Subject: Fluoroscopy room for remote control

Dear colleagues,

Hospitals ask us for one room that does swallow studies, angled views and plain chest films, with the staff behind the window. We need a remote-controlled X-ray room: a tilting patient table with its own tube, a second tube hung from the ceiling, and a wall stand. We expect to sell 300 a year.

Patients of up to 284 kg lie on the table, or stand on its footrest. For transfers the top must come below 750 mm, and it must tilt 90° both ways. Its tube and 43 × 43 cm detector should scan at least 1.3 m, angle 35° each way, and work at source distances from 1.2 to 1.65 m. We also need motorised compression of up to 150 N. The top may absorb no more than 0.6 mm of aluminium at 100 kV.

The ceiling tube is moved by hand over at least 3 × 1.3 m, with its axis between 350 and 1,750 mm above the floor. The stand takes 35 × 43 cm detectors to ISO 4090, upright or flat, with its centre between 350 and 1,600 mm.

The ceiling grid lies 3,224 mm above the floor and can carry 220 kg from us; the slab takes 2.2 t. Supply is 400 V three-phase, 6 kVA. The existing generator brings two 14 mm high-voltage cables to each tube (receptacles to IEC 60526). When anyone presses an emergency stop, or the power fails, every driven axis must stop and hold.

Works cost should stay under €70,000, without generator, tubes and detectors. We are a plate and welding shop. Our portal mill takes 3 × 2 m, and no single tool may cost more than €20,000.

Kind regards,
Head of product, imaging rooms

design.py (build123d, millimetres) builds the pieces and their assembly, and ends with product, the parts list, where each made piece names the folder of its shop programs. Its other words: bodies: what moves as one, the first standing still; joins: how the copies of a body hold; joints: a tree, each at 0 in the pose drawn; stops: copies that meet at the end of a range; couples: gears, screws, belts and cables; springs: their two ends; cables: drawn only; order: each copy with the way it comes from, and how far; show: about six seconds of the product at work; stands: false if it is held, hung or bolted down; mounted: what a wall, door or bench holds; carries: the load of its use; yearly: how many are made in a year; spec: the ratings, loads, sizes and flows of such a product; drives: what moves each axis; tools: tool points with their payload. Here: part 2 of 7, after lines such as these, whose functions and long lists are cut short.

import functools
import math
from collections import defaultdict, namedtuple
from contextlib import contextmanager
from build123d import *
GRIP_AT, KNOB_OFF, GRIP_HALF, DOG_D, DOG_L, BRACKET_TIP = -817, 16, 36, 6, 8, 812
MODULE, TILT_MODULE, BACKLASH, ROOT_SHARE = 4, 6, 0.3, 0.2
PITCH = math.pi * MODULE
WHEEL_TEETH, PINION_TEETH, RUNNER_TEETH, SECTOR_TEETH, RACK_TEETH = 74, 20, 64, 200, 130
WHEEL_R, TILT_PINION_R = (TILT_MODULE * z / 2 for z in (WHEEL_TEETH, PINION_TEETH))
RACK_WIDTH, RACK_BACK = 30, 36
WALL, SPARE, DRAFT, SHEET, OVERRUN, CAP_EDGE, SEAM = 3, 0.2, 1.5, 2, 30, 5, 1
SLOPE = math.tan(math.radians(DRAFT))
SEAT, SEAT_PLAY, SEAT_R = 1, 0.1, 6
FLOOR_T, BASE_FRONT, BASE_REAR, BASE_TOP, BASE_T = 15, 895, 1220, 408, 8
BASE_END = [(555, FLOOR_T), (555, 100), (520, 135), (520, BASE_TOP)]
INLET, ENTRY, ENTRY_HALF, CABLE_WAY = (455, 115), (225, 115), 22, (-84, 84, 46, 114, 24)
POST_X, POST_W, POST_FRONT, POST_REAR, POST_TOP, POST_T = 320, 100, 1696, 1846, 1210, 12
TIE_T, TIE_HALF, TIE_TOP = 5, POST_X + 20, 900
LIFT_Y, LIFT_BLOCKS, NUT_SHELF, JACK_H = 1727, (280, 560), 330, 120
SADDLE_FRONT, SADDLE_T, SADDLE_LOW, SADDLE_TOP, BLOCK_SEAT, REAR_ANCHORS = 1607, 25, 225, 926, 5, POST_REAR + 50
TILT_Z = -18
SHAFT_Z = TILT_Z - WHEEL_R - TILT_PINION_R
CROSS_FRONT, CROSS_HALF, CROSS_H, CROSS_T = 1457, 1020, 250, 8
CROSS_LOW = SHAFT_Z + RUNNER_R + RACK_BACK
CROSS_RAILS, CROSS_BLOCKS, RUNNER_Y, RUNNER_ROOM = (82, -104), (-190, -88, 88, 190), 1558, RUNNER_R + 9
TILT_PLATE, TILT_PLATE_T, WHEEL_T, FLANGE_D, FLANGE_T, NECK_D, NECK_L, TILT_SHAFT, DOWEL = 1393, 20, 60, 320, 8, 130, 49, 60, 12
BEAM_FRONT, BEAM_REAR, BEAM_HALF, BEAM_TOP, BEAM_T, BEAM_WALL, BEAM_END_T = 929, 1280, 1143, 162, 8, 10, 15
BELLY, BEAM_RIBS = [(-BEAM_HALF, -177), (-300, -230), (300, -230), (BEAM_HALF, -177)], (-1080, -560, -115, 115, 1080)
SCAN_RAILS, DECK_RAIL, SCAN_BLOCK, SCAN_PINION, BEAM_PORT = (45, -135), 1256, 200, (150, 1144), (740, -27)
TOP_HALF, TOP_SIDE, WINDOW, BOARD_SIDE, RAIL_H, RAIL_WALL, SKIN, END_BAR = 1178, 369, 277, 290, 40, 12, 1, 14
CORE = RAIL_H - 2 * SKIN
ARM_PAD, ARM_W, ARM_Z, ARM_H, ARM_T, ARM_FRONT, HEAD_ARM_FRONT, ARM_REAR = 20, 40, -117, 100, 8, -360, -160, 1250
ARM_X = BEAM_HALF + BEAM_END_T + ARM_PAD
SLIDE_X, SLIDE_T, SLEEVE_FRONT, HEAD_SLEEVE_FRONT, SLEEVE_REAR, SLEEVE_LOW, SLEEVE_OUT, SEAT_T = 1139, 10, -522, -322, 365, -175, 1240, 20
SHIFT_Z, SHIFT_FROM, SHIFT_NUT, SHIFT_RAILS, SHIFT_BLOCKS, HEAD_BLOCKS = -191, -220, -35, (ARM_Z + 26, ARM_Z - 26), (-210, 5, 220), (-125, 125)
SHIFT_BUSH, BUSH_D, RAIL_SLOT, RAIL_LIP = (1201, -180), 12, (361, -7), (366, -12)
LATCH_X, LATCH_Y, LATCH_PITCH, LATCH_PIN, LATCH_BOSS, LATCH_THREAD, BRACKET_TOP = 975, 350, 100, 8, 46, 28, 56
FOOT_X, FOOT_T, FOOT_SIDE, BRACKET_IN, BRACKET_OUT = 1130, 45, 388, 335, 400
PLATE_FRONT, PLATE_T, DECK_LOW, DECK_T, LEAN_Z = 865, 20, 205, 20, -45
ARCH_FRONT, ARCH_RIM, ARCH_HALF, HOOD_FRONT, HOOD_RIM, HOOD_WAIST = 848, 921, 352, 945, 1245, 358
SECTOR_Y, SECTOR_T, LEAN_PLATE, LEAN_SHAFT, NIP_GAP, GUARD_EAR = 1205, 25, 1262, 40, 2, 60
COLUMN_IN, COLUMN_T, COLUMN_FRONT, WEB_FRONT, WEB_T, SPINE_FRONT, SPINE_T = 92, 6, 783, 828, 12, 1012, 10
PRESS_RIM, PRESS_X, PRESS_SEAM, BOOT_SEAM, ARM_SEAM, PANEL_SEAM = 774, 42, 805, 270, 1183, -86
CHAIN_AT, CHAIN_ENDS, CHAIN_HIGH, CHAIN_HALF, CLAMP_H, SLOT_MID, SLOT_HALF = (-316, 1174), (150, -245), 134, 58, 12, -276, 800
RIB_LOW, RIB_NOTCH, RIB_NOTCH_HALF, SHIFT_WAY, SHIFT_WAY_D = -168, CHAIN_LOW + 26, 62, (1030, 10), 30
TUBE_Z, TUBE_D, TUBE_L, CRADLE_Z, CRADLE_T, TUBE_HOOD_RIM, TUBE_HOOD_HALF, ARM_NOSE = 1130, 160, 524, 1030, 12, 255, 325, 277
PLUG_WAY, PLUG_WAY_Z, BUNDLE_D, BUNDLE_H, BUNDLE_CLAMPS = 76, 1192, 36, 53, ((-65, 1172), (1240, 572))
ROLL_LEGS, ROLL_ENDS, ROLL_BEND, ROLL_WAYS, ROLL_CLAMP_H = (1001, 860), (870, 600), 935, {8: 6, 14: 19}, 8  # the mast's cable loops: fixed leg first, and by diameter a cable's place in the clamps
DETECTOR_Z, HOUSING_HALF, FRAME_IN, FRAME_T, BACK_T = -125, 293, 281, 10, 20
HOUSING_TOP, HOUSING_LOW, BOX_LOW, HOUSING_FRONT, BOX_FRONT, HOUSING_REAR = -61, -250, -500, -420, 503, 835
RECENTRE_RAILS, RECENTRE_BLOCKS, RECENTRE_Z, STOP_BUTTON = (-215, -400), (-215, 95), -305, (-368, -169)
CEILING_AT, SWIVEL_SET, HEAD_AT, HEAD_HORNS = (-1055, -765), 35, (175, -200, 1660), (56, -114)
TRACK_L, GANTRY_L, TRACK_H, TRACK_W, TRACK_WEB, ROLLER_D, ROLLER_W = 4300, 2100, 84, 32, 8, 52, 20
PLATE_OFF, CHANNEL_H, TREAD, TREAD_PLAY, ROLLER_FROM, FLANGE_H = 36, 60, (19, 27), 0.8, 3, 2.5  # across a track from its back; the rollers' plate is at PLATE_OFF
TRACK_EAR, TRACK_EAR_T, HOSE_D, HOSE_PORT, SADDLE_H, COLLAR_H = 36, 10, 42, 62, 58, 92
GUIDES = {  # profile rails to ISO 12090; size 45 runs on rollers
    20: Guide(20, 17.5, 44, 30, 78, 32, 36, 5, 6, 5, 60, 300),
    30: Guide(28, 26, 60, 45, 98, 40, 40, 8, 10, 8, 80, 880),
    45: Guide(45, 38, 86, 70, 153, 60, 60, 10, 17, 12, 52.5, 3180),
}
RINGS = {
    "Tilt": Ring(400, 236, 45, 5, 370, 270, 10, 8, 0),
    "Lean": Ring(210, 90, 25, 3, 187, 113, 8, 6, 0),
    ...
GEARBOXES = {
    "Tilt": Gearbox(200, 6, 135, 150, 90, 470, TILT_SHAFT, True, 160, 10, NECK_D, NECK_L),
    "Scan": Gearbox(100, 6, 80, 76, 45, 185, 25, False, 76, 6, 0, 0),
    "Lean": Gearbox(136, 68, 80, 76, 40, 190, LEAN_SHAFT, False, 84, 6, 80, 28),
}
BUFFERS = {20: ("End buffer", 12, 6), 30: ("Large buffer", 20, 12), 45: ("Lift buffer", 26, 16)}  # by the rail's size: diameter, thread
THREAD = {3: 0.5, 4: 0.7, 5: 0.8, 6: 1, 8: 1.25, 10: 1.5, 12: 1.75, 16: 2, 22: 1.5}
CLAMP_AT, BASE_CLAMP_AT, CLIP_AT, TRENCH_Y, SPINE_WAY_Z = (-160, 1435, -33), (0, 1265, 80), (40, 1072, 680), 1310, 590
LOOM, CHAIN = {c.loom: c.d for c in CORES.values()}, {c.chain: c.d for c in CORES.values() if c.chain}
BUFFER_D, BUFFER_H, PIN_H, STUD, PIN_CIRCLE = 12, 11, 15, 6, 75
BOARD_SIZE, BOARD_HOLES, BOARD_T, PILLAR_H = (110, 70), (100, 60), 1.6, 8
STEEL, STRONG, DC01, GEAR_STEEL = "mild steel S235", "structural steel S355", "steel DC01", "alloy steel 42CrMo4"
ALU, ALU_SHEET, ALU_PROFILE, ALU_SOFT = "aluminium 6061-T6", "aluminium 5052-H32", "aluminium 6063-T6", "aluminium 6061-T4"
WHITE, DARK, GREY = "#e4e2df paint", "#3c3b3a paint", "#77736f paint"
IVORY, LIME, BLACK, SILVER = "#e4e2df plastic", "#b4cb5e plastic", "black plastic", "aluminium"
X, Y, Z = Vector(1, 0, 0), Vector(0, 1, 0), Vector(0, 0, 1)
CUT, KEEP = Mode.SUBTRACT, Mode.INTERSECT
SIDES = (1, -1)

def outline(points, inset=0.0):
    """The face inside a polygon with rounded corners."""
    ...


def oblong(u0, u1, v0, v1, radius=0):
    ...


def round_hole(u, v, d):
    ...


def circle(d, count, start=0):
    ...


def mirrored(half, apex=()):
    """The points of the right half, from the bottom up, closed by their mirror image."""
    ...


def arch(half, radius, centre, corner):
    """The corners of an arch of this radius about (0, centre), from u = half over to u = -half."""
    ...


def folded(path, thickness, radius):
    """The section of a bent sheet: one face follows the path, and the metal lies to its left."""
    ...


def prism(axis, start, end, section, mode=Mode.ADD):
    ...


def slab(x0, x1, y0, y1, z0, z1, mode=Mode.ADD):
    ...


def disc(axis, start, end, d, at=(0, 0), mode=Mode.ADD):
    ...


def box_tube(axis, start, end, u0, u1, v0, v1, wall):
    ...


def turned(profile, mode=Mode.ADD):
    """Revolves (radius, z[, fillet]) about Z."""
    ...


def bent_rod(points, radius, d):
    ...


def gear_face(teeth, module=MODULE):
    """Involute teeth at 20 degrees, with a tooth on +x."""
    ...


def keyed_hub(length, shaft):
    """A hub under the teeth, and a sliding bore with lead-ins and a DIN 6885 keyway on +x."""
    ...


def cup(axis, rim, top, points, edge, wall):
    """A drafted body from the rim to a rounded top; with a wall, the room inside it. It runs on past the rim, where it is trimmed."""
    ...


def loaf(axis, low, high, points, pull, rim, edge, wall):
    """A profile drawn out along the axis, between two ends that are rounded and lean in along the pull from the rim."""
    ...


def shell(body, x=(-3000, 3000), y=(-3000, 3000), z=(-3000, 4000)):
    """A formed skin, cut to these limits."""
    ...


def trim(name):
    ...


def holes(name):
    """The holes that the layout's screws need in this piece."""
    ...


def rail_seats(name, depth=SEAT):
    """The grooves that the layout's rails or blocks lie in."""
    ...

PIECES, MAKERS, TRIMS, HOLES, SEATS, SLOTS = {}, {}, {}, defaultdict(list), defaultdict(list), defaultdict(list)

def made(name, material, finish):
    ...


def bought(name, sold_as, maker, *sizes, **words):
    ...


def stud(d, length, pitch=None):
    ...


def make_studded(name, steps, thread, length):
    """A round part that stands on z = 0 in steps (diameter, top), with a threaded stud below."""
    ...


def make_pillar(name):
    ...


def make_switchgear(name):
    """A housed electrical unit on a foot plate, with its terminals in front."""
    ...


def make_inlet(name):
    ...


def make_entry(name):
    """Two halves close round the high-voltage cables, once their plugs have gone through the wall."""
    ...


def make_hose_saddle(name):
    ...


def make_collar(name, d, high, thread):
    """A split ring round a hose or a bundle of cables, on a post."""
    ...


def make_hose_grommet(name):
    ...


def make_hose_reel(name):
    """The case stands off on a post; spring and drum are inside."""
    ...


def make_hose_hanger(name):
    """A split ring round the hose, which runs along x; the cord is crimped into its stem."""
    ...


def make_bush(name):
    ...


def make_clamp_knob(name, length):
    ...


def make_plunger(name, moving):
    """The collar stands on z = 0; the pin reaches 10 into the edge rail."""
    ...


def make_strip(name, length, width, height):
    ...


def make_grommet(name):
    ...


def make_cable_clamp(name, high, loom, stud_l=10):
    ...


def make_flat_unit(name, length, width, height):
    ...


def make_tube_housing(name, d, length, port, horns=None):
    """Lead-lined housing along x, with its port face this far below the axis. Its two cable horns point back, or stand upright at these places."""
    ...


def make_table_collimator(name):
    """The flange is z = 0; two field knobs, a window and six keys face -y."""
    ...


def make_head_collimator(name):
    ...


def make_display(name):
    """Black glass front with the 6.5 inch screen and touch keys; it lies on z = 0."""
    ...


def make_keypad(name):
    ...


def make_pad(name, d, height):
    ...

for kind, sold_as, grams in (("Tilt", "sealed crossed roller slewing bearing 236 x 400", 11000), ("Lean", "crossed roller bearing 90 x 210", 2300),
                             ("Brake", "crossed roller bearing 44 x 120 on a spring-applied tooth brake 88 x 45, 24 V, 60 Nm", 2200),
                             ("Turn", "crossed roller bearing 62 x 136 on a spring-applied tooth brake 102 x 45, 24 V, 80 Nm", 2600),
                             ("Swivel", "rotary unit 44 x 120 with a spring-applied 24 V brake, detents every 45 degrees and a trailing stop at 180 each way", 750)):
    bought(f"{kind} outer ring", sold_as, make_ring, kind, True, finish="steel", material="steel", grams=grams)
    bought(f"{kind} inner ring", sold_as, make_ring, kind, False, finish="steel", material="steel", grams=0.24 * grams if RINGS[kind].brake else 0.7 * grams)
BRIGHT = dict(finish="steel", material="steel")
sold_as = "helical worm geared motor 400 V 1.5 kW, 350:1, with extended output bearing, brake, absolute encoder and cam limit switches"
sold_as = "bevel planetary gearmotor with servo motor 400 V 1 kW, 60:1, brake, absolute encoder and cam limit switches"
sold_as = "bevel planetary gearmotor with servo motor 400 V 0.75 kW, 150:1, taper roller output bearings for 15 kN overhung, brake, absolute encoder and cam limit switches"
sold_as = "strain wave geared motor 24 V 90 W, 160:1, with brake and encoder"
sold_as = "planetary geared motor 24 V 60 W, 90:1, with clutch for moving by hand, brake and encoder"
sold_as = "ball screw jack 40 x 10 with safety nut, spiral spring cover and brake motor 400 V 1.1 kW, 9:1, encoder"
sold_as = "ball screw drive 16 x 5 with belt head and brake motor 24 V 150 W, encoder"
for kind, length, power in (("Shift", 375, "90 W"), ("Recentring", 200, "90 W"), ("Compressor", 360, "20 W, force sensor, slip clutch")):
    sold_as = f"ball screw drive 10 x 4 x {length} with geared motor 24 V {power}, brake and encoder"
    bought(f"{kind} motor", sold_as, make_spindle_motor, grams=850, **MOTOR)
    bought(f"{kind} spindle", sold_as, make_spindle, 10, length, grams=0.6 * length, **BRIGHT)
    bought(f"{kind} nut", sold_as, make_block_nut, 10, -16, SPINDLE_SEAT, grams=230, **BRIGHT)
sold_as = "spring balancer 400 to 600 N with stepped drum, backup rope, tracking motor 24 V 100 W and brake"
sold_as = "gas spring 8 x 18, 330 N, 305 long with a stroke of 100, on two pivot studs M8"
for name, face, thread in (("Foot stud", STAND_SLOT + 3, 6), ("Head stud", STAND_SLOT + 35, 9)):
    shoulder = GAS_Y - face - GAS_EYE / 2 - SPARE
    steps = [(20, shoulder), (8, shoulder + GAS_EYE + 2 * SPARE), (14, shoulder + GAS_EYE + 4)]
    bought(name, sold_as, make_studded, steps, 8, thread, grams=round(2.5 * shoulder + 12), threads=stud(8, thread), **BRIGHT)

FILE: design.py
sold_as = "spring-loaded indexing plunger M16, pin 8, stroke 12, with pull knob"
bought("Latch body", sold_as, make_plunger, False, grams=120, **BRIGHT,
       threads=[{"male": True, "d": 16, "pitch": THREAD[16], "from": [0, 0, -LATCH_BOSS], "to": [0, 0, -LATCH_BOSS - LATCH_THREAD]}])
bought("Latch pin", sold_as, make_plunger, True, grams=70, finish=IVORY, material="steel")
for name, d, thread in BUFFERS.values():
    bought(name, f"steel stop pin {d} x {BUFFER_H} with polyurethane sleeve and M{thread} stud", make_studded, [(d, BUFFER_H)], thread, thread,
           finish=BLACK, material="steel", grams=round(0.07 * d * d), threads=stud(thread, thread))
bought("Stop pin", "stop pin 12 x 15 with M6 stud", make_studded, [(BUFFER_D, PIN_H)], STUD, 6, grams=14, threads=stud(STUD, 6), **BRIGHT)
bought("Track stop", "rubber stop buffer 30 x 20 with M8 stud", make_studded, [(30, 20)], 8, 8, finish=BLACK, material="steel", grams=30, threads=stud(8, 8))
ROLLER_TO, FLANGED_D = ROLLER_FROM + ROLLER_W, ROLLER_D + 2 * FLANGE_H
bought("Track roller", "track roller 52 with sealed bearing and M12 stud", make_studded, [(22, ROLLER_FROM), (ROLLER_D, ROLLER_TO)], 12, 25, grams=330, threads=stud(12, 25), **BRIGHT)
steps = [(22, ROLLER_FROM), (FLANGED_D, PLATE_OFF - TREAD[1] - 0.3), (ROLLER_D, PLATE_OFF - TREAD[0] + 0.3), (FLANGED_D, ROLLER_TO)]
bought("Flanged roller", "double-flanged track roller 52 with sealed bearing and M12 stud", make_studded, steps, 12, 25, grams=370, threads=stud(12, 25), **BRIGHT)
bought("Track brake", "spring-applied rail brake 300 N, freed by 24 V 10 W, with M8 stud", make_studded, [(20, 5), (44, 24)], 8, 10, grams=260, threads=stud(8, 10), **BRIGHT)
bought("Brake pad", "rubber brake lining 40 x 4.3", make_pad, 40, 4.3, finish="black rubber", material="rubber", grams=7)
bought("Tray pad", "self-adhesive felt pad 30 x 11", make_pad, 30, 11, finish="#55524f felt", material="felt", grams=2)
bought("Lip felt", "self-adhesive felt strip 360 x 6 x 5", make_strip, 360, 6, 5, finish="#55524f felt", material="felt", grams=3)
bought("Slot brush", "self-adhesive brush strip 51 x 1590", make_strip, 2 * SLOT_HALF - 10, CHAIN_HALF - 7, 6, finish="#b9b7b4 felt", material="felt", grams=200)
bought("Safety mat", "self-adhesive pressure-sensitive safety mat 24 V, 1020 x 300", make_flat_unit, 1020, 300, 5, finish="#3c3b3a plastic", material="PVC", grams=1800)
bought("Earth stud", "earth stud M6 with nuts, serrated washers and ring lugs", make_studded, [(14, 3), (11, 12), (6, 18)], STUD, 8, finish="brass", material="brass", grams=16, threads=stud(STUD, 8))
bought("Limit switch", "inductive limit switch 24 V with M6 stud", make_studded, [(10, 10)], STUD, 6, grams=6, threads=stud(STUD, 6), finish="#d9a21b plastic", material="steel")
bought("Stop button", "emergency stop button 22 mm, two channels", make_studded, [(30, 4), (40, 13)], 22, 40, finish="#a3201b plastic", material="ABS", grams=70, threads=stud(22, 40))
bought("Brake key", "push button M8 24 V", make_studded, [(14, 3)], 8, 8, finish=BLACK, material="ABS", grams=4, threads=stud(8, 8))
bought("Clamp knob", "knurled knob screw M8 with dog point", make_clamp_knob, 47, finish=BLACK, material="steel", grams=35, threads=stud(8, 47))
bought("Board pillar", "spacer pillar M3 x 8, male and female", make_pillar, grams=2, finish="brass", material="brass",
       threads=stud(3, 5) + [{"male": False, "d": 3, "pitch": 0.5, "from": [0, 0, PILLAR_H], "to": [0, 0, 1]}])
ELECTRIC = dict(finish="#2c2f33 plastic", material="ABS")
bought("Inverter", "frequency inverter 400 V 1.5 kW with CAN, safe torque off, braking chopper and brake output", make_switchgear, grams=1900, **ELECTRIC)
bought("Servo drive", "two-axis servo drive 400 V 2 x 6 A with CAN, safe torque off, braking chopper and brake outputs", make_switchgear, grams=3200, **ELECTRIC)
bought("Power supply", "power supply 400 V to 24 V 40 A with outputs fused at 10 and 32 A", make_switchgear, grams=1600, **ELECTRIC)
bought("Control supply", "power supply 400 V to 24 V 10 A with input fuses, output fused at 8 A", make_switchgear, grams=900, **ELECTRIC)
bought("Contactor", "safety contactor 400 V 12 A, coil 24 V, with circuit breaker", make_switchgear, grams=500, **ELECTRIC)
bought("Braking resistor", "aluminium-housed braking resistor 250 ohm 200 W, 1 kW for 10 s, with thermal switch", make_switchgear, grams=550, finish=SILVER, material="aluminium")
bought("Motor driver", "two-axis motor driver 24 V 2 x 15 A with fuse, 6 mm2 loop-through terminals, CAN, safe torque off and brake outputs", make_switchgear, grams=180, **ELECTRIC)
bought("Key controller", "keypad controller 24 V for a 4 x 4 matrix, with CAN and two 1 A outputs", make_switchgear, grams=70, **ELECTRIC)
bought("Inlet socket", "keyed industrial socket 400 V 16 A with inserts for CAN, stop loop, anode stator and optical fibre", make_inlet, grams=400, finish="#8a8d90 paint", material="aluminium")
bought("Cable entry", "split cable entry with strain relief for two cables of 14", make_entry, grams=130, finish=BLACK, material="PA6")
bought("Grommet", "edge grommet 168 x 68", make_grommet, grams=20, finish="black rubber", material="rubber")
for name, high, loom, grams in (("Cable clamp", CLAMP_AT[1] - TILT_PLATE - TILT_PLATE_T, LOOM, 45), ("Base clamp", BASE_CLAMP_AT[2] - FLOOR_T, {-38: 12, **LOOM}, 120),
                                ("Chain clamp", CLAMP_H, CHAIN, 45), ("Cable clip", CLIP_AT[1] - SPINE_FRONT - SPINE_T, {0: 8}, 20)):
    bought(name, f"cable clamp, {len(loom)}-way, with M6 stud", make_cable_clamp, high, loom, grams=grams, threads=stud(STUD, 10), finish=BLACK, material="PA6")
bought("Loop clamp", "cable clamp, 2-way, with M6 stud", make_cable_clamp, ROLL_CLAMP_H, {way: d for d, way in ROLL_WAYS.items()}, STUD, grams=15, threads=stud(STUD, STUD), finish=BLACK, material="PA6")
bought("Hose saddle", "split clamp for hose 42 with M8 stud, and keyed sockets for 24 V, CAN and stop loop in its foot", make_hose_saddle, grams=250, threads=stud(8, 8), finish=WHITE, material="aluminium")
bought("Hose collar", "split hose holder 42 on a post with M8 stud", make_collar, HOSE_D, COLLAR_H, 8, grams=90, threads=stud(8, 8), finish=IVORY, material="PA6")
bought("Bundle clamp", "split clamp for a cable bundle 36 on a post with M6 stud", make_collar, BUNDLE_D, BUNDLE_H, STUD, grams=70, threads=stud(STUD, STUD), finish=BLACK, material="PA6")
bought("Cable bush", "strain relief bush 12 for cable 6", make_bush, grams=1, finish="black rubber", material="rubber")
sold_as = "spring reel 40 to 60 N with 1.5 m of cord, hose hanger and M10 stud"
bought("Hose reel", sold_as, make_hose_reel, grams=1100, threads=stud(10, 10), finish=IVORY, material="steel")
bought("Hose hanger", sold_as, make_hose_hanger, grams=60, finish=IVORY, material="PA6")
bought("Hose grommet", "split grommet for hose 42", make_hose_grommet, grams=30, finish=IVORY, material="PVC")
bought("Stand inlet", "keyed supply inlet socket 24 V 10 A with CAN, stop loop and chamber signal, M8 stud", make_studded, [(50, 45)], 8, 8, grams=150, threads=stud(8, 8), finish=WHITE, material="aluminium")
bought("Table tube", "X-ray tube assembly 150 kV, 0.6 and 1.2 mm foci, with two receptacles to IEC 60526", make_tube_housing, TUBE_D, TUBE_L, TUBE_Z - CRADLE_Z - CRADLE_T, grams=26000, finish=WHITE, material="aluminium")
bought("Head tube", "X-ray tube assembly 150 kV, 300 kHU, with two receptacles to IEC 60526", make_tube_housing, 150, 424, 80, HEAD_HORNS, grams=23000, finish=WHITE, material="aluminium")
bought("Table collimator", "motorised collimator 24 V with light field", make_table_collimator, grams=11000, finish=WHITE, material="aluminium")
bought("Head collimator", "collimator 24 V with filter wheel and light field", make_head_collimator, grams=9000, finish=WHITE, material="aluminium")
bought("Flat detector", "dynamic flat detector 43 x 43, 24 V, with optical link", make_flat_unit, 480, 480, 40, grams=9000, finish="#2a2a2a paint", material="aluminium")
bought("Exposure chamber", "exposure measuring chamber 43 x 43", make_flat_unit, 480, 480, 8, grams=1100, finish="#b9b29a plastic", material="ABS")
bought("Scatter grid", "carbon fibre anti-scatter grid, 44 lines/cm", make_flat_unit, 480, 480, 4, grams=1700, finish=BLACK, material="ABS")
bought("Portable detector", "portable detector to ISO 4090, 35 x 43", make_flat_unit, 383.5, 459.5, 15, grams=2800, finish="#d5d3d0 plastic", material="ABS")
bought("Display", "control panel 24 V with 6.5 inch display", make_display, grams=600, finish="#0c0c10 plastic", material="glass")
bought("Keypad", "self-adhesive membrane keypad, 15 keys in a 4 x 4 matrix", make_keypad, grams=20, finish="#b5b3b0 plastic", material="PC")


# ---------------------------------------------------------------- base and lift (room frame)
@made("Floor plate", STEEL, DARK)
def make_floor_plate():
    with BuildPart() as p:
        prism("Z", 0, FLOOR_T, mirrored([(600, BASE_FRONT - 8, 45), (600, 1285, 45), (400, 1285, 30), (400, 1500, 100), (POST_X + 66, 1660, 100), (POST_X + 66, POST_REAR + 20, 15), (255, REAR_ANCHORS + 30, 30)]))
        prism("Z", 0, FLOOR_T, oblong(-280, 280, 1290, 1570, 40), CUT)  # cable trench
        holes("Floor plate")
    return p.part


@made("Base front", STEEL, DARK)
def make_base_front():
    with BuildPart() as p:
        prism("Y", 0, BASE_T, mirrored(BASE_END))
        holes("Base front")
    return p.part


@made("Base rear", STEEL, DARK)
def make_base_rear():
    with BuildPart() as p:
        prism("Y", 0, BASE_T, mirrored(BASE_END))
        prism("Y", 0, BASE_T, oblong(INLET[0] - 45, INLET[0] + 45, INLET[1] - 20, INLET[1] + 20, 4), CUT)  # inlet
        prism("Y", 0, BASE_T, oblong(ENTRY[0] - 45, ENTRY[0] + 45, ENTRY[1] - 30, ENTRY[1] + 30, 10), CUT)  # the high-voltage plugs pass here
        prism("Y", 0, BASE_T, oblong(*CABLE_WAY), CUT)  # cable way
        for k in range(8):  # vents
            for side in SIDES:
                prism("Y", 0, BASE_T, oblong(side * 120, side * 320, 200 + 22 * k, 210 + 22 * k, 5), CUT)
        holes("Base rear")
    return p.part


@made("Base end", DC01, DARK)
def make_base_end():
    half = (BASE_REAR - BASE_FRONT) / 2 - BASE_T
    with BuildPart() as p:
        prism("Y", -half, half, folded([(x - 5, z) for x, z in BASE_END], 3, 6))
    return p.part


@made("Base lid", DC01, DARK)
def make_base_lid():
    with BuildPart() as p:
        prism("Z", 0, SHEET, oblong(-BASE_END[-1][0], BASE_END[-1][0], BASE_FRONT - 3, BASE_REAR + 3, 3))
        holes("Base lid")
    return p.part


@made("Lift post", STRONG, DARK)
def make_lift_post():
    with BuildPart() as p:
        box_tube("Z", FLOOR_T, POST_TOP, -POST_W / 2, POST_W / 2, POST_FRONT, POST_REAR, POST_T)
        rail_seats("Lift post")
        holes("Lift post")
    return p.part


@made("Post cap", STEEL, DARK)
def make_post_cap():
    with BuildPart() as p:
        prism("Z", 0, 4, outline(oblong(-POST_W / 2, POST_W / 2, POST_FRONT, POST_REAR, 1.5 * POST_T), 4))
        disc("Z", 0, 4, 6, (0, POST_REAR - 30), CUT)  # vent
    return p.part


@made("Girder", STRONG, DARK)
def make_girder():
    with BuildPart() as p:
        prism("X", -6, 6, [(BASE_REAR, FLOOR_T), (POST_REAR - 25, FLOOR_T), (POST_REAR - 25, 330, 10), (POST_FRONT + 25, 330, 20), (SADDLE_FRONT + 10, 130, 60), (BASE_REAR, 110)])
    return p.part


@made("Post tie", STEEL, DARK)
def make_post_tie():
    """It is welded to both posts and the floor plate. It holds the posts square when the table is run out, and spreads their uplift over the rear anchors."""
    with BuildPart() as p:
        prism("Y", 0, TIE_T, mirrored([(TIE_HALF, FLOOR_T), (TIE_HALF, TIE_TOP, 10)]))
        holes("Post tie")
    return p.part


@made("Saddle plate", STRONG, DARK)
def make_saddle_plate():
    """It reaches past the cross beam and is welded to both its corners. The lift's blocks lie in grooves, which take the side load."""
    with BuildPart() as p:
        prism("Y", 0, SADDLE_T, mirrored([(POST_X + 48, SADDLE_LOW, 3), (POST_X + 48, SADDLE_TOP, 10)]))
        for side in SIDES:
            for low, high in ((320, 570), (715, 865)):
                prism("Y", 0, SADDLE_T, oblong(side * 100, side * 228, low, high, 40), CUT)
        rail_seats("Saddle plate", BLOCK_SEAT)
        holes("Saddle plate")
    return p.part


@made("Saddle rib", STRONG, DARK)
def make_saddle_rib():
    with BuildPart() as p:
        prism("X", -6, 6, [(0, 305), (160, 305, 10), (160, 380, 60), (30, SADDLE_TOP - 6, 10), (0, SADDLE_TOP - 6)])
    return p.part


@made("Saddle web", STRONG, DARK)
def make_saddle_web():
    """One beside each pair of blocks; it brings the table's overhang down to them."""
    with BuildPart() as p:
        prism("X", -6, 6, [(0, SADDLE_LOW + 10), (30, SADDLE_LOW + 10, 10), (130, 520, 60), (130, 700, 60), (40, SADDLE_TOP - 6, 10), (0, SADDLE_TOP - 6)])
    return p.part


@made("Nut shelf", STRONG, DARK)
def make_nut_shelf():
    with BuildPart() as p:
        prism("Z", 0, 20, oblong(-66, 66, SADDLE_FRONT + SADDLE_T - LIFT_Y, 55))
        disc("Z", 0, 20, 64, mode=CUT)
        holes("Nut shelf")
    return p.part


# ---------------------------------------------------------------- cross slide and tilt (table frame)
@made("Cross beam", STRONG, DARK)
def make_cross_beam():
    with BuildPart() as p:
        box_tube("X", -CROSS_HALF, CROSS_HALF, CROSS_FRONT, SADDLE_FRONT, CROSS_LOW, CROSS_LOW + CROSS_H, CROSS_T)
        rail_seats("Cross beam")
        holes("Cross beam")
    return p.part


@made("Cross beam cap", STEEL, DARK)
def make_cross_beam_cap():
    with BuildPart() as p:
        prism("X", -2, 2, outline(oblong(CROSS_FRONT, SADDLE_FRONT, CROSS_LOW, CROSS_LOW + CROSS_H, 12), 4))
        disc("X", -2, 2, 10, (CROSS_FRONT + 75, CROSS_LOW + 30), CUT)  # vent
    return p.part


@made("Rack ledge", STEEL, DARK)
def make_rack_ledge():
    with BuildPart() as p:
        slab(-800, 800, 0, 12, -28, 0)
        holes("Rack ledge")
    return p.part


@made("Rack", "steel C45", "steel")
def make_rack():
    """The pitch line is z = 0, with a gap at x = 0."""
    flank, ends = math.tan(math.radians(20)), RACK_TEETH * PITCH / 2
    root, tip = (PITCH / 4 - BACKLASH / 2 + rise * flank for rise in (1.25 * MODULE, -MODULE))
    tooth = [(-root, -1.25 * MODULE, ROOT_SHARE * MODULE), (-tip, MODULE, 0), (tip, MODULE, 0), (root, -1.25 * MODULE, ROOT_SHARE * MODULE)]
    teeth = [((k + 0.5) * PITCH - ends + u, v, r) for k in range(RACK_TEETH) for u, v, r in tooth]
    with BuildPart() as p:
        prism("Y", -RACK_WIDTH / 2, RACK_WIDTH / 2, [(-ends, -RACK_BACK), (-ends, -1.25 * MODULE), *teeth, (ends, -1.25 * MODULE), (ends, -RACK_BACK)])
        holes("Rack")
    return p.part


GUARD_R, GUARD_RIM, GUARD_FRONT = WHEEL_R + 15, TILT_PLATE - 0.5, BEAM_REAR + 2
GUARD_FLANK = [(95, SHAFT_Z - 80, 60), (GUARD_R, TILT_Z - 90, GUARD_R)]


@made("Tilt plate", STRONG, DARK)
def make_tilt_plate():
    with BuildPart() as p:
        prism("Y", 0, TILT_PLATE_T, mirrored([(105, SHAFT_Z - 100, 20), (240, -125, 40), (240, 78, 20), (222, 122, 20), (100, TILT_Z + GUARD_R, 150)]))
        disc("Y", 0, TILT_PLATE_T, 168, (0, TILT_Z), CUT)
        disc("Y", 0, TILT_PLATE_T, NECK_D, (0, SHAFT_Z), CUT)
        holes("Tilt plate")
    return p.part


@made("Tilt wheel", GEAR_STEEL, "blackened steel")
def make_tilt_wheel():
    with BuildPart() as p:
        prism("Z", 0, WHEEL_T, gear_face(WHEEL_TEETH, TILT_MODULE))
        disc("Z", 0, WHEEL_T, 236, mode=CUT)
        holes("Tilt wheel")
    return p.part


@made("Tilt pinion", GEAR_STEEL, "blackened steel")
def make_tilt_pinion():
    """At the rated 7 kN m: 285 MPa at the roots and 1120 MPa on the flanks."""
    with BuildPart() as p:
        prism("Z", 0, WHEEL_T - 2, gear_face(PINION_TEETH, TILT_MODULE))
        keyed_hub(WHEEL_T - 2, TILT_SHAFT)
        holes("Tilt pinion")
    return p.part


@made("Run-out gear", GEAR_STEEL, "blackened steel")
def make_run_out_gear():
    with BuildPart() as p:
        prism("Z", 0, RACK_WIDTH - 2, gear_face(RUNNER_TEETH))
        keyed_hub(RACK_WIDTH - 2, TILT_SHAFT)
        holes("Run-out gear")
    return p.part


def gear_guard_body(wall):
    return cup("Y", GUARD_RIM, GUARD_FRONT, mirrored([*GUARD_FLANK, (GUARD_R, TILT_Z + GUARD_R, GUARD_R)]), 7, wall)


TRIMS["Gear guard"] = [("Y", GUARD_FRONT - 5, GUARD_FRONT + 5, round_hole(0, TILT_Z, FLANGE_D + 10))]


@made("Gear guard", "ABS", "#3c3b3a plastic")
def make_gear_guard():
    with BuildPart() as p:
        shell(gear_guard_body, y=(0, GUARD_RIM))
        trim("Gear guard")
        holes("Gear guard")
    return p.part


@made("Guard lug", ALU, SILVER)
def make_guard_lug():
    """The guard's outline is x = 0."""
    with BuildPart() as p:
        slab(-23.8, -3.8, -8, 8, 0, 26)
        holes("Guard lug")
    return p.part


RUNNER_FRONT, RUNNER_REAR = TILT_PLATE + TILT_PLATE_T + GEARBOXES["Tilt"].depth, SADDLE_FRONT - 2 - SHEET


def runner_side(inset):
    return [(u, v, 6 if v < SHAFT_Z else 3) for u, v, _ in oblong(inset - RUNNER_ROOM, RUNNER_ROOM - inset, SHAFT_Z - RUNNER_ROOM + inset, CROSS_LOW - 3)]

@made("Runner plate", ALU, DARK)
def make_runner_plate():
    with BuildPart() as p:
        prism("Y", 0, 8, runner_side(0))
        disc("Y", 0, 8, TILT_SHAFT + 12, (0, SHAFT_Z), CUT)
        holes("Runner plate")
    return p.part


@made("Runner band", DC01, DARK)
def make_runner_band():
    """One of two halves. It ends 4 under the rack's teeth, so that no finger reaches the mesh."""
    top, low, half = CROSS_LOW - RACK_BACK - MODULE - 4, SHAFT_Z - RUNNER_ROOM, (RUNNER_REAR - RUNNER_FRONT) / 2
    with BuildPart() as p:
        prism("Y", -half, half, folded([(RUNNER_ROOM, top), (RUNNER_ROOM, low), (0.5, low)], SHEET, 3))
        holes("Runner band")
    return p.part


@made("Runner lid", DC01, DARK)
def make_runner_lid():
    with BuildPart() as p:
        prism("Y", 0, SHEET, runner_side(-SHEET))
    return p.part


@made("Pinion", GEAR_STEEL, "blackened steel")
def make_pinion():
    with BuildPart() as p:
        prism("Z", 0, SECTOR_T, gear_face(PINION_TEETH))
        keyed_hub(SECTOR_T, 25)
        holes("Pinion")
    return p.part


@made("Lean pinion", GEAR_STEEL, "blackened steel")
def make_lean_pinion():
    """The column's weight bends its shaft by 39 MPa and twists it by 19."""
    with BuildPart() as p:
        prism("Z", 0, SECTOR_T, gear_face(PINION_TEETH))
        keyed_hub(SECTOR_T, LEAN_SHAFT)
        holes("Lean pinion")
    return p.part


# ---------------------------------------------------------------- beam (table frame)
BEAM_SIDE = [*BELLY, (BEAM_HALF, BEAM_TOP), (-BEAM_HALF, BEAM_TOP)]
RIB_TOP = BEAM_TOP - BEAM_T - 40


@made("Beam front", STRONG, WHITE)
def make_beam_front():
    with BuildPart() as p:
        prism("Y", 0, BEAM_WALL, BEAM_SIDE)
        for side in SIDES:
            disc("Y", 0, BEAM_WALL, 50, (side * BEAM_PORT[0], BEAM_PORT[1]), CUT)
        for u, v in circle(RINGS["Tilt"].inner_circle, RINGS["Tilt"].count):  # driver holes
            disc("Y", 0, BEAM_WALL, 22, (u, TILT_Z + v), CUT)
        rail_seats("Beam front")
        holes("Beam front")
    return p.part


@made("Beam rear", STRONG, WHITE)
def make_beam_rear():
    with BuildPart() as p:
        prism("Y", 0, BEAM_WALL, BEAM_SIDE)
        disc("Y", 0, BEAM_WALL, 200, (0, TILT_Z), CUT)  # cable way
        holes("Beam rear")
    return p.part


@made("Tilt flange", STRONG, WHITE)
def make_tilt_flange():
    """Its face stays bare, and holds the beam clear of the gear guard."""
    with BuildPart() as p:
        turned(oblong(105, FLANGE_D / 2, 0, FLANGE_T))
        holes("Tilt flange")
    return p.part


@made("Chain trough", DC01, WHITE)
def make_chain_trough():
    """One for each run of the cable chain; z = 0 is its floor."""
    rear = BEAM_REAR - BEAM_WALL - 3 - CHAIN_AT[1]
    with BuildPart() as p:
        prism("X", -20, 830, folded([(rear, 26), (rear, 0), (-CHAIN_HALF - 11, 0), (-CHAIN_HALF - 11, 26)], 3, 3))
        holes("Chain trough")
    return p.part


@made("Beam roof", STRONG, WHITE)
def make_beam_roof():
    with BuildPart() as p:
        slab(-BEAM_HALF, BEAM_HALF, BEAM_FRONT + BEAM_WALL, BEAM_REAR - BEAM_WALL, -BEAM_T, 0)
        prism("Z", -BEAM_T, 0, oblong(SLOT_MID - SLOT_HALF, SLOT_MID + SLOT_HALF, CHAIN_AT[1] - CHAIN_HALF, CHAIN_AT[1] + CHAIN_HALF, 5), CUT)  # slot for the cables, closed by brushes
        rail_seats("Beam roof")
        holes("Beam roof")
    return p.part


@made("Beam belly", DC01, WHITE)
def make_beam_belly():
    with BuildPart() as p:
        prism("Y", BEAM_FRONT + BEAM_WALL, BEAM_REAR - BEAM_WALL, folded([(x, z + 8) for x, z in BELLY], 3, 6))
    return p.part


@made("Beam rib", STRONG, WHITE)
def make_beam_rib():
    """The two beside the tilt bearing bring the overhung load, 9 kN m, to its screws."""
    with BuildPart() as p:
        prism("X", -4, 4, oblong(BEAM_FRONT + BEAM_WALL, BEAM_REAR - BEAM_WALL, RIB_LOW, RIB_TOP))
        prism("X", -4, 4, oblong(CHAIN_AT[1] - RIB_NOTCH_HALF, CHAIN_AT[1] + RIB_NOTCH_HALF, RIB_LOW - 30, RIB_NOTCH, 25), CUT)  # way for the cables to the chain
        prism("X", -4, 4, oblong(BEAM_REAR - 170, BEAM_REAR - 90, -40, 20, 25), CUT)  # for the earth leads
        disc("X", -4, 4, SHIFT_WAY_D, SHIFT_WAY, CUT)  # keeps the shift motor's cable out of the chain's way
        for z in SCAN_RAILS:  # room for the tips of the rails' screws
            prism("X", -4, 4, oblong(BEAM_FRONT, BEAM_FRONT + BEAM_WALL + 6, z - 10, z + 10, 5), CUT)
    return p.part


@made("Beam end", STRONG, WHITE)
def make_beam_end():
    with BuildPart() as p:
        prism("X", -BEAM_END_T / 2, BEAM_END_T / 2, oblong(BEAM_FRONT, BEAM_REAR, BELLY[0][1], BEAM_TOP, 14))
        prism("X", -BEAM_END_T, BEAM_END_T, oblong(BEAM_FRONT + 60, BEAM_REAR - 60, -30, 110, 40), CUT)
        holes("Beam end")
    return p.part


RIDGE_FOOT, RIDGE, RIDGE_TOP = 1030, (1052, 1096), 196


@made("Rack guard", ALU_SHEET, WHITE)
def make_rack_guard():
    with BuildPart() as p:
        path = [(BEAM_FRONT - 3, 138), (BEAM_FRONT - 3, BEAM_TOP), (RIDGE_FOOT, BEAM_TOP), *((y, RIDGE_TOP) for y in RIDGE)]
        prism("X", 6 - BEAM_HALF, BEAM_HALF - 6, folded(path, SHEET, 3))
        holes("Rack guard")
    return p.part


CAP_RIM, CAP_HALF, CAP_LOW, CAP_HIGH = BEAM_HALF + 0.5, (BEAM_REAR - BEAM_FRONT) / 2 + 3.6, BELLY[0][1] - 3.6, BEAM_TOP + 3.6


def beam_cap_body(wall, side):
    """Two lobes with a waist between, and a hump that ends the rack guard's ridge; x from the rim, y from the beam's middle."""
    lobes = [(-OVERRUN, CAP_LOW - OVERRUN * SLOPE), (96, CAP_LOW + 96 * SLOPE, 34), (96, -66, 44), (62, -10, 30), (82, 44, 50), (82, CAP_HIGH - 82 * SLOPE, 34), (-OVERRUN, CAP_HIGH + OVERRUN * SLOPE)]
    middle, half, spread = side * (sum(RIDGE) - BEAM_FRONT - BEAM_REAR) / 2, (RIDGE[1] - RIDGE[0]) / 2 + 1, 3 * (RIDGE[0] - RIDGE_FOOT)
    ridge = mirrored([(half + spread, 3 * BEAM_TOP - 2 * RIDGE_TOP + SHEET, 18), (half, RIDGE_TOP + SHEET, 18)])
    return loaf("Y", -CAP_HALF, CAP_HALF, lobes, X, 0, 16, wall).fuse(cup("X", 0, 48, [(middle + y, z, r) for y, z, r in ridge], 14, wall))


foot_cap_body, head_cap_body = (functools.partial(beam_cap_body, side=side) for side in SIDES)


ARM_NOTCH = oblong(-20, ARM_X + ARM_W + 3 - CAP_RIM, ARM_Z - ARM_H / 2 - 3, ARM_Z + ARM_H / 2 + 3, 10)
TRIMS["Foot end cap"], TRIMS["Head end cap"] = ([("Y", side * (CAP_HALF + 5), side * (CAP_HALF - 26), ARM_NOTCH)] for side in (-1, 1))


@made("Head end cap", "ABS", IVORY)
def make_head_end_cap():
    with BuildPart() as p:
        shell(head_cap_body, x=(0, 200))
        trim("Head end cap")
        holes("Head end cap")
    return p.part


@made("Foot end cap", "ABS", IVORY)
def make_foot_end_cap():
    with BuildPart() as p:
        shell(foot_cap_body, x=(0, 200))
        trim("Foot end cap")
        holes("Foot end cap")
    return p.part


# ---------------------------------------------------------------- arms, top and footrest (table frame; the head end's pieces are turned half round)
@made("End arm", STRONG, WHITE)
def make_end_arm():
    with BuildPart() as p:
        box_tube("Y", ARM_FRONT, ARM_REAR, 0, ARM_W, -ARM_H / 2, ARM_H / 2, ARM_T)
        rail_seats("End arm")
        holes("End arm")
    return p.part


@made("Head arm", STRONG, WHITE)
def make_head_arm():
    with BuildPart() as p:
        box_tube("Y", -ARM_REAR, -HEAD_ARM_FRONT, 0, ARM_W, -ARM_H / 2, ARM_H / 2, ARM_T)
        rail_seats("Head arm")
        holes("Head arm")
    return p.part


@made("Arm pad", STRONG, WHITE)
def make_arm_pad():
    """It sets the arm out so far that a finger has 25 mm beside the detector's housing at the end of its travel."""
    with BuildPart() as p:
        prism("X", -ARM_PAD, 0, oblong(-140, 140, -38, 38, 10))
    return p.part


@made("Nut lug", STEEL, WHITE)
def make_nut_lug():
    with BuildPart() as p:
        prism("X", 0, 20, oblong(-20, 20, -20, ARM_Z - ARM_H / 2 - SHIFT_Z))
        holes("Nut lug")
    return p.part


@made("Slide plate", STRONG, WHITE)
def make_slide_plate():
    low, high = SLEEVE_LOW + 4, -RAIL_H - SEAT_T
    with BuildPart() as p:
        prism("X", 0, SLIDE_T, [(SLEEVE_FRONT, low), (-335, low), (-335, -200, 10), (-290, -220, 20), (-115, -220, 20), (150, -200, 10), (150, low), (SLEEVE_REAR, low), (SLEEVE_REAR, high), (SLEEVE_FRONT, high)])
        holes("Slide plate")
    return p.part


@made("Head slide", STRONG, WHITE)
def make_head_slide():
    with BuildPart() as p:
        prism("X", 0, SLIDE_T, oblong(-SLEEVE_REAR, -HEAD_SLEEVE_FRONT, SLEEVE_LOW + 4, -RAIL_H - SEAT_T))
        holes("Head slide")
    return p.part


@made("Top seat", STRONG, GREY)
def make_top_seat():
    """One at each end. The heaviest patient bends the top's middle down by 14 at most, and it stays clear of the detector's housing."""
    with BuildPart() as p:
        prism("Z", -SEAT_T, 0, oblong(SLIDE_X, 1196, 3 - BRACKET_IN, BRACKET_IN - 3, 6))
        holes("Top seat")
    return p.part


def barrel(u0, u1, v0, v1):
    """The section of the arms' sleeves: flat above and below, crowned at the sides."""
    mid = (v0 + v1) / 2
    return [(u0 + 10, v0, 10), (u1 - 10, v0, 10), (u1 + 3, mid, 110), (u1 - 10, v1, 10), (u0 + 10, v1, 10), (u0 - 3, mid, 110)]


SLEEVE_IN, SLEEVE_MOUTH = SLIDE_X, ARM_X + 33
SLEEVE = barrel(SLEEVE_IN, SLEEVE_OUT, SLEEVE_LOW, -RAIL_H - SEAT_T)


def arm_sleeve(start, end):
    prism("Y", start, end, SLEEVE)
    prism("Y", start, end, outline(SLEEVE, 4), CUT)
    slab(1000, SLIDE_X + SLIDE_T + 22, start, end, -200, 0, CUT)
    slab(1000, SLEEVE_MOUTH, start, end, -200, ARM_Z, CUT)


@made("Arm sleeve", ALU_PROFILE, WHITE)
def make_arm_sleeve():
    with BuildPart() as p:
        arm_sleeve(SLEEVE_FRONT, SLEEVE_REAR)
        holes("Arm sleeve")
    return p.part


@made("Head sleeve", ALU_PROFILE, WHITE)
def make_head_sleeve():
    with BuildPart() as p:
        arm_sleeve(-SLEEVE_REAR, -HEAD_SLEEVE_FRONT)
        holes("Head sleeve")
    return p.part


@made("Sleeve cap", "ABS", IVORY)
def make_sleeve_cap():
    with BuildPart() as p:
        prism("Z", 0, 8, SLEEVE)
        fillet(p.faces().sort_by(Axis.Z)[-1].edges(), CAP_EDGE)
    return p.part


BLISTER_RIM, BLISTER_IN = SLEEVE_LOW, SLIDE_X - 4.3


def blister_body(wall):
    side = [(-368, BLISTER_RIM + OVERRUN), (-360, -232, 22), (-100, -232, 900), (170, -218, 18), (180, BLISTER_RIM + OVERRUN)]
    return loaf("X", BLISTER_IN, SLEEVE_MOUTH + 2, side, -Z, BLISTER_RIM, 11, wall)


@made("Drive blister", "ABS", "#c9c7c4 plastic")
def make_drive_blister():
    with BuildPart() as p:
        shell(blister_body, z=(-300, BLISTER_RIM - 0.5))
        holes("Drive blister")
    return p.part


@made("Edge rail", ALU_PROFILE, SILVER)
def make_edge_rail():
    """Both skins are bonded to its lips, flush with it. The hand grips hook in behind the lip of its groove."""
    (floor, roof), (lip_in, lip_low) = RAIL_SLOT, RAIL_LIP
    groove = [(TOP_SIDE, -32, 1), (floor, -30, 1), (floor, roof, 1), (lip_in, roof, 1), (lip_in, lip_low, 1), (TOP_SIDE, lip_low, 1)]
    with BuildPart() as p:
        prism("X", -TOP_HALF, TOP_HALF, [(BOARD_SIDE, -RAIL_H), (TOP_SIDE, -RAIL_H, 2), *groove, (TOP_SIDE, 0, 2), (BOARD_SIDE, 0)])
        for low in (SKIN - RAIL_H, -SKIN - 4):
            slab(-TOP_HALF, TOP_HALF, WINDOW, BOARD_SIDE, low, low + 4)
        prism("X", -TOP_HALF, TOP_HALF, oblong(330, 355, RAIL_WALL - RAIL_H, -RAIL_WALL, 3), CUT)
        holes("Edge rail")
    return p.part


@made("Rail cap", "ABS", "#8e8b88 plastic")
def make_rail_cap():
    with BuildPart() as p:
        prism("Z", 0, SHEET, oblong(WINDOW, RAIL_SLOT[0], -RAIL_H, 0, 2))
    return p.part


@made("Top skin", "phenolic laminate", LIME)
def make_top_skin():
    with BuildPart() as p:
        slab(-TOP_HALF, TOP_HALF, 0.1 - BOARD_SIDE, BOARD_SIDE - 0.1, 0, SKIN)
    return p.part


@made("Top core", "foam", "#d8d2b8 plastic")
def make_top_core():  # rigid PMI foam of 52 kg/m3
    with BuildPart() as p:
        slab(END_BAR - TOP_HALF, TOP_HALF - END_BAR, 0.1 - WINDOW, WINDOW - 0.1, 0, CORE)
    return p.part


@made("Top end bar", ALU, "#8e8b88 paint")
def make_top_end_bar():
    with BuildPart() as p:
        slab(0, END_BAR, 0.1 - WINDOW, WINDOW - 0.1, 0, CORE)
    return p.part


BRACKET = [(BRACKET_TIP, -48, 44), (1180, -48, 12), (1180, 8, 11), (1218, 8, 12), (1218, 56, 14), (1197, 68, 12), (1195, 244, 22), (1114, 244, 12), (1112, BRACKET_TOP, 12), (BRACKET_TIP, BRACKET_TOP, 44)]
FOOT_LOW, FOOT_EDGE = 24, 10
FOOT_BOARD = mirrored([(FOOT_SIDE, FOOT_LOW, 12), (FOOT_SIDE, 360, 270), (190, 472, 40)])
BRACKET_GROOVE = oblong(790, 1230, -RAIL_H - 0.3, 0, 11)
BRACKET_POCKET = oblong(FOOT_X - 0.2, FOOT_X + FOOT_T + 0.2, FOOT_LOW - 11, 260, 11)


def footrest_bracket(p, side):
    """The inner face is y = 0; the rail's groove and the board's pocket open toward it."""
    prism("Y", 0, side * (BRACKET_OUT - BRACKET_IN), BRACKET)
    fillet(p.faces().sort_by(Axis.Y)[-1 if side > 0 else 0].edges(), FOOT_EDGE)
    prism("Y", 0, side * (TOP_SIDE + 0.3 - BRACKET_IN), BRACKET_GROOVE, CUT)
    prism("Y", 0, side * (FOOT_SIDE + 0.2 - BRACKET_IN), BRACKET_POCKET, CUT)


@made("Front bracket", ALU, WHITE)
def make_front_bracket():
    with BuildPart() as p:
        footrest_bracket(p, -1)
        holes("Front bracket")
    return p.part


@made("Rear bracket", ALU, WHITE)
def make_rear_bracket():
    with BuildPart() as p:
        footrest_bracket(p, 1)
        holes("Rear bracket")
    return p.part


@made("Foot board", "plywood", GREY)
def make_foot_board():
    with BuildPart() as p:
        prism("Z", 0, FOOT_T, FOOT_BOARD)
        fillet(p.edges().filter_by(Plane.XY), FOOT_EDGE)
        holes("Foot board")
    return p.part


@made("Tie bar", ALU, WHITE)
def make_tie_bar():
    with BuildPart() as p:
        disc("Z", -BRACKET_IN, BRACKET_IN, 18)
        holes("Tie bar")
    return p.part


@made("Latch grip", "PA12", IVORY)
def make_latch_grip():
    """Two bows that meet under the latch's knob, so that the hand that carries the footrest frees it."""
    with BuildPart() as p:
        prism("Y", -9, 9, [(-142, 0), (-152, 62, 20), (-60, 64, 100), (0, 46, 60), (60, 66, 100), (136, 62), (136, 46), (60, 50, 84), (20, 32, 8), (20, 0), (-20, 0), (-20, 32, 8), (-60, 48, 84), (-132, 46, 6), (-118, 0)])
        turned([(0, 0), (15, 0), (13, 28, 10), (19, LATCH_BOSS), (0, LATCH_BOSS)])
        disc("Z", LATCH_BOSS, 70, 47, mode=CUT)
        holes("Latch grip")
    return p.part


@made("Grip clamp", ALU_PROFILE, "#4a4846 paint")
def make_grip_clamp():
    """It slides onto the end of the edge rail, whose top corner is the origin; the knob draws its tongue up behind the rail's lip."""
    play, roof = 0.3, RAIL_SLOT[1]
    inner, outer, under = RAIL_SLOT[0] - TOP_SIDE + play, RAIL_LIP[0] - TOP_SIDE - play, RAIL_LIP[1] - play
    with BuildPart() as p:
        prism("X", -GRIP_HALF, GRIP_HALF, [(-34, play), (play, play), (play, under, 1), (outer, under, 1), (outer, roof, 1), (inner, roof, 1), (inner, -22, 1), (14, -22, 4), (14, 45, 6), (-34, 45, 6)])
        holes("Grip clamp")
    return p.part


GRIP_PATH, GRIP_BEND, GRIP_D = [(0, 0, 0), (0, -52, 0), (0, -100, 30)], 75, 30


@made("Hand grip", ALU_SOFT, "#c9c7c4 paint")
def make_hand_grip():
    with BuildPart() as p:
        bent_rod(GRIP_PATH, GRIP_BEND, GRIP_D)
        holes("Hand grip")
    return p.part


# ---------------------------------------------------------------- scan carriage (carriage frame)
ARCH_R, HOOD_R, APRON_FRONT, APRON_POST = 430, 522, 700, (245, -15)


@made("Scan plate", ALU, SILVER)
def make_scan_plate():
    edge = ARCH_HALF - WALL - 1.8
    with BuildPart() as p:
        prism("Y", 0, PLATE_T, [(-edge, -425, 10), (240, -425, 15), (240, -185, 15), (edge, -160, 15), *mirrored([(edge, 150, 30), (290, DECK_LOW + DECK_T + 6, 10)])])
        disc("Y", 0, PLATE_T, 80, (0, LEAN_Z), CUT)
        prism("Y", 0, PLATE_T, oblong(115, 190, RECENTRE_Z - 25, RECENTRE_Z + 25, 20), CUT)  # cable way
        holes("Scan plate")
    return p.part


@made("Scan deck", ALU, SILVER)
def make_scan_deck():
    """Its rear edge, where the lean sector bears, runs on a rail of its own on the beam's roof."""
    edge, lug = HOOD_WAIST - WALL - 0.4, [(SCAN_BLOCK + 40, HOOD_RIM - 12, 5), (SCAN_BLOCK + 40, BEAM_REAR, 5)]
    with BuildPart() as p:
        prism("Z", 0, DECK_T, mirrored([(280, PLATE_FRONT + PLATE_T), (280, 960, 10), (edge - (HOOD_RIM - 960) * SLOPE, 960, 5), (edge - 12 * SLOPE, HOOD_RIM - 12, 5), *lug]))
        disc("Z", 0, DECK_T, 34, SCAN_PINION, CUT)
        prism("Z", 0, DECK_T, oblong(104, 160, PLATE_FRONT, 972, 10), CUT)  # cable ways
        prism("Z", 0, DECK_T, oblong(CHAIN_AT[0] - 20, CHAIN_AT[0] + 20, CHAIN_AT[1] - CHAIN_HALF, HOOD_RIM + 20, 10), CUT)
        holes("Scan deck")
    return p.part


PAD_T = DECK_LOW - (BEAM_TOP - SEAT + GUIDES[20].block_h)


@made("Deck pad", STEEL, "blackened steel")
def make_deck_pad():
    """Ground to the gap between the deck and its block."""
    with BuildPart() as p:
        slab(-30, 30, -22.5, 22.5, 0, PAD_T)
        holes("Deck pad")
    return p.part


@made("Chain post", ALU, SILVER)
def make_chain_post():
    """It hangs from the deck between the brushes, and draws the cable chain's moving end along."""
    with BuildPart() as p:
        slab(-20, 20, -6, 6, CHAIN_HIGH + CLAMP_H, DECK_LOW)
        holes("Chain post")
    return p.part


SECTOR_FOOT, SECTOR_HALF = DECK_LOW + DECK_T - LEAN_Z, 283


@made("Lean sector", "steel C45", "blackened steel")
def make_lean_sector():
    with BuildPart() as p:
        prism("Z", 0, SECTOR_T, gear_face(SECTOR_TEETH))
        slab(-SECTOR_HALF, SECTOR_HALF, SECTOR_FOOT, 500, 0, SECTOR_T, KEEP)
        prism("Z", 0, SECTOR_T, oblong(-70, 70, SECTOR_FOOT + 28, SECTOR_FOOT + 78, 24), CUT)
        holes("Lean sector")
    return p.part


def arch_body(wall):
    return cup("Y", ARCH_RIM, ARCH_FRONT, [(-ARCH_HALF, -240, 25), (ARCH_HALF, -240, 25), *arch(ARCH_HALF, ARCH_R, LEAN_Z, 40)], 14, wall)


TRIMS["Arch cover"] = [("Y", ARCH_FRONT - 5, ARCH_FRONT + 6, round_hole(0, LEAN_Z, 216)),
                       *(("Y", ARCH_FRONT - 5, ARCH_FRONT + 6, round_hole(side * APRON_POST[0], APRON_POST[1], 18)) for side in SIDES),
                       *(("X", side * 358, side * 343, oblong(889, 950, z - 18, z + 18, 7)) for side in SIDES for z in SCAN_RAILS)]


@made("Arch cover", "ABS", IVORY)
def make_arch_cover():
    with BuildPart() as p:
        shell(arch_body, y=(0, ARCH_RIM), z=(-172, 500))
        trim("Arch cover")
        holes("Arch cover")
    return p.part


HOOD_LOW = 170


def hood_body(wall):
    crown = arch(402, HOOD_R, LEAN_Z, 40)
    right = [(HOOD_WAIST, 100, 32), (HOOD_WAIST, 236, 12), (402 + 14, 283, 34)]
    return cup("Y", HOOD_RIM, HOOD_FRONT, mirrored(right, [crown[1]]), 20, wall)


# The hood parts under the column, and each half comes off sideways
for side, name in zip(SIDES, ("Right scan hood", "Left scan hood")):
    TRIMS[name] = [("Y", HOOD_FRONT - 5, HOOD_FRONT + 8, oblong(*sorted((-side * 20, side * 284)), 140, DECK_LOW + DECK_T + 3, 8)),
                   ("X", side * 365, side * 340, [(1000, 140, 8), (1125, 140, 8), (1125, 202, 12), (1036, 202, 20)])]


@made("Right scan hood", "ABS", IVORY)
def make_right_scan_hood():
    with BuildPart() as p:
        shell(hood_body, x=(0.5, 500), y=(0, HOOD_RIM), z=(HOOD_LOW, 600))
        trim("Right scan hood")
        holes("Right scan hood")
    return p.part


@made("Left scan hood", "ABS", IVORY)
def make_left_scan_hood():
    with BuildPart() as p:
        shell(hood_body, x=(-500, -0.5), y=(0, HOOD_RIM), z=(HOOD_LOW, 600))
        trim("Left scan hood")
        holes("Left scan hood")
    return p.part


def apron_body(wall):
    return cup("Y", ARCH_FRONT - 2, APRON_FRONT, [(-292, -110, 22), (292, -110, 22), *arch(292, 760, -652, 22)], 12, wall)


TRIMS["Column apron"] = [("Z", 115, 55, oblong(-262, 262, 768, 880, 12))]


@made("Column apron", "ABS", IVORY)
def make_column_apron():
    with BuildPart() as p:
        shell(apron_body, y=(0, ARCH_FRONT - 2), z=(-38, 200))
        trim("Column apron")
        holes("Column apron")
    return p.part


@made("Apron pane", "ABS", "#d3d1ce plastic")
def make_apron_pane():
    with BuildPart() as p:
        prism("Z", 0, SHEET, oblong(-124, 124, 0, 40, 3))
    return p.part


@made("Apron post", ALU, SILVER)
def make_apron_post():
    with BuildPart() as p:
        disc("Z", 0, PLATE_FRONT - APRON_FRONT - WALL, 16)
        holes("Apron post")
    return p.part


# ---------------------------------------------------------------- detector arm (carriage frame)
FRAME = [(HOUSING_FRONT, HOUSING_LOW), (BOX_FRONT, HOUSING_LOW), (BOX_FRONT, BOX_LOW, 5), (HOUSING_REAR, BOX_LOW, 5), (HOUSING_REAR, HOUSING_TOP), (HOUSING_FRONT, HOUSING_TOP)]
SHELF_TOP = DETECTOR_Z - 40


@made("Detector back", ALU, SILVER)
def make_detector_back():
    with BuildPart() as p:
        prism("Y", -BACK_T, 0, oblong(-FRAME_IN, FRAME_IN, -430, -186))
        prism("Y", -BACK_T, 0, oblong(-300, -8, RECENTRE_Z - 33, RECENTRE_Z + 33, 10), CUT)
        disc("Y", -BACK_T, 0, 50, (200, RECENTRE_Z), CUT)
        holes("Detector back")
    return p.part


def detector_frame():
    prism("X", -FRAME_T / 2, FRAME_T / 2, FRAME)
    for window in (oblong(-300, 200, -145, -90, 25), oblong(260, 780, -145, -90, 25), oblong(555, 780, -450, -215, 40)):
        prism("X", -FRAME_T, FRAME_T, window, CUT)


@made("Right frame", ALU, SILVER)
def make_right_frame():
    with BuildPart() as p:
        detector_frame()
        holes("Right frame")
    return p.part


@made("Left frame", ALU, SILVER)
def make_left_frame():
    with BuildPart() as p:
        detector_frame()
        holes("Left frame")
    return p.part


@made("Detector shelf", ALU, SILVER)
def make_detector_shelf():
    with BuildPart() as p:
        slab(-FRAME_IN, FRAME_IN, -260, 750, -8, 0)
        for y in (0, 500):
            prism("Z", -8, 0, oblong(-185, 185, y - 185, y + 185, 40), CUT)
        holes("Detector shelf")
    return p.part


@made("Housing pan", ALU_SHEET, WHITE)
def make_housing_pan():
    path = [(HOUSING_REAR, -436), (HOUSING_REAR, BOX_LOW), (BOX_FRONT, BOX_LOW), (BOX_FRONT, HOUSING_LOW), (HOUSING_FRONT, HOUSING_LOW)]
    with BuildPart() as p:
        prism("X", -FRAME_IN - FRAME_T, FRAME_IN + FRAME_T, folded(path, SHEET, 3))
        holes("Housing pan")
    return p.part


def housing_side():
    prism("X", -SHEET / 2, SHEET / 2, [(HOUSING_FRONT, HOUSING_LOW - 2), (BOX_FRONT - 2, HOUSING_LOW - 2, 3), (BOX_FRONT - 2, BOX_LOW - 2, 5), (HOUSING_REAR, BOX_LOW - 2, 5), (HOUSING_REAR, HOUSING_TOP), (HOUSING_FRONT, HOUSING_TOP)])
    for y, z in ((-290, HOUSING_LOW), (48, HOUSING_LOW), (384, HOUSING_LOW), (576, BOX_LOW), (780, BOX_LOW)):  # vents
        for step in (-24, 0, 24):
            prism("X", -SHEET, SHEET, oblong(y + step - 5, y + step + 5, z + 3, z + 24, 5), CUT)
    prism("X", -SHEET, SHEET, oblong(HOUSING_FRONT + 6, 210, PANEL_SEAM - SHEET / 2, PANEL_SEAM + SHEET / 2), CUT)  # the seam under the lid's edge


@made("Right panel", ALU_SHEET, WHITE)
def make_right_panel():
    with BuildPart() as p:
        housing_side()
        disc("X", -SHEET, SHEET, 23, STOP_BUTTON, CUT)
        for z in (-108, -122):  # key windows
            prism("X", -SHEET, SHEET, oblong(-410, -392, z - 5, z + 5, 5), CUT)
        holes("Right panel")
    return p.part


@made("Left panel", ALU_SHEET, WHITE)
def make_left_panel():
    with BuildPart() as p:
        housing_side()
        disc("X", -SHEET, SHEET, 23, STOP_BUTTON, CUT)
        holes("Left panel")
    return p.part


COLLAR = [(11.25, 0), (37, 0), (35, 10), (28, 10), (28, 3), (11.25, 3)]


@made("Button collar", "acetal (POM)", IVORY)
def make_button_collar():
    with BuildPart() as p:
        turned(COLLAR)
    return p.part


@made("Housing lid", "phenolic laminate", BLACK)
def make_housing_lid():
    with BuildPart() as p:
        prism("Z", 0, SHEET, oblong(-HOUSING_HALF - 2, HOUSING_HALF + 2, HOUSING_FRONT, 762, 3))
        holes("Housing lid")
    return p.part


@made("Nose bar", ALU, SILVER)
def make_nose_bar():
    with BuildPart() as p:
        slab(0.6 - HOUSING_HALF, HOUSING_HALF - 0.6, -15, 0, 0, 30)
        holes("Nose bar")
    return p.part


NOSE_FRONT, NOSE_LOW, NOSE_KNEE, NOSE_BROW = -472, HOUSING_LOW - 6, (-472, -102), (-436, HOUSING_TOP + 4)


def nose_body(wall):
    back = HOUSING_FRONT + OVERRUN
    side = [(back, NOSE_LOW - OVERRUN * SLOPE), (NOSE_FRONT, NOSE_LOW + (HOUSING_FRONT - NOSE_FRONT) * SLOPE, 14), (*NOSE_KNEE, 16), (*NOSE_BROW, 14), (back, HOUSING_TOP + 5.5)]
    return loaf("X", -HOUSING_HALF - 3, HOUSING_HALF + 3, side, -Y, HOUSING_FRONT, 11, wall)


@made("Housing nose", "ABS", IVORY)
def make_housing_nose():
    with BuildPart() as p:
        shell(nose_body, y=(-600, HOUSING_FRONT - 0.5))
        holes("Housing nose")
    return p.part
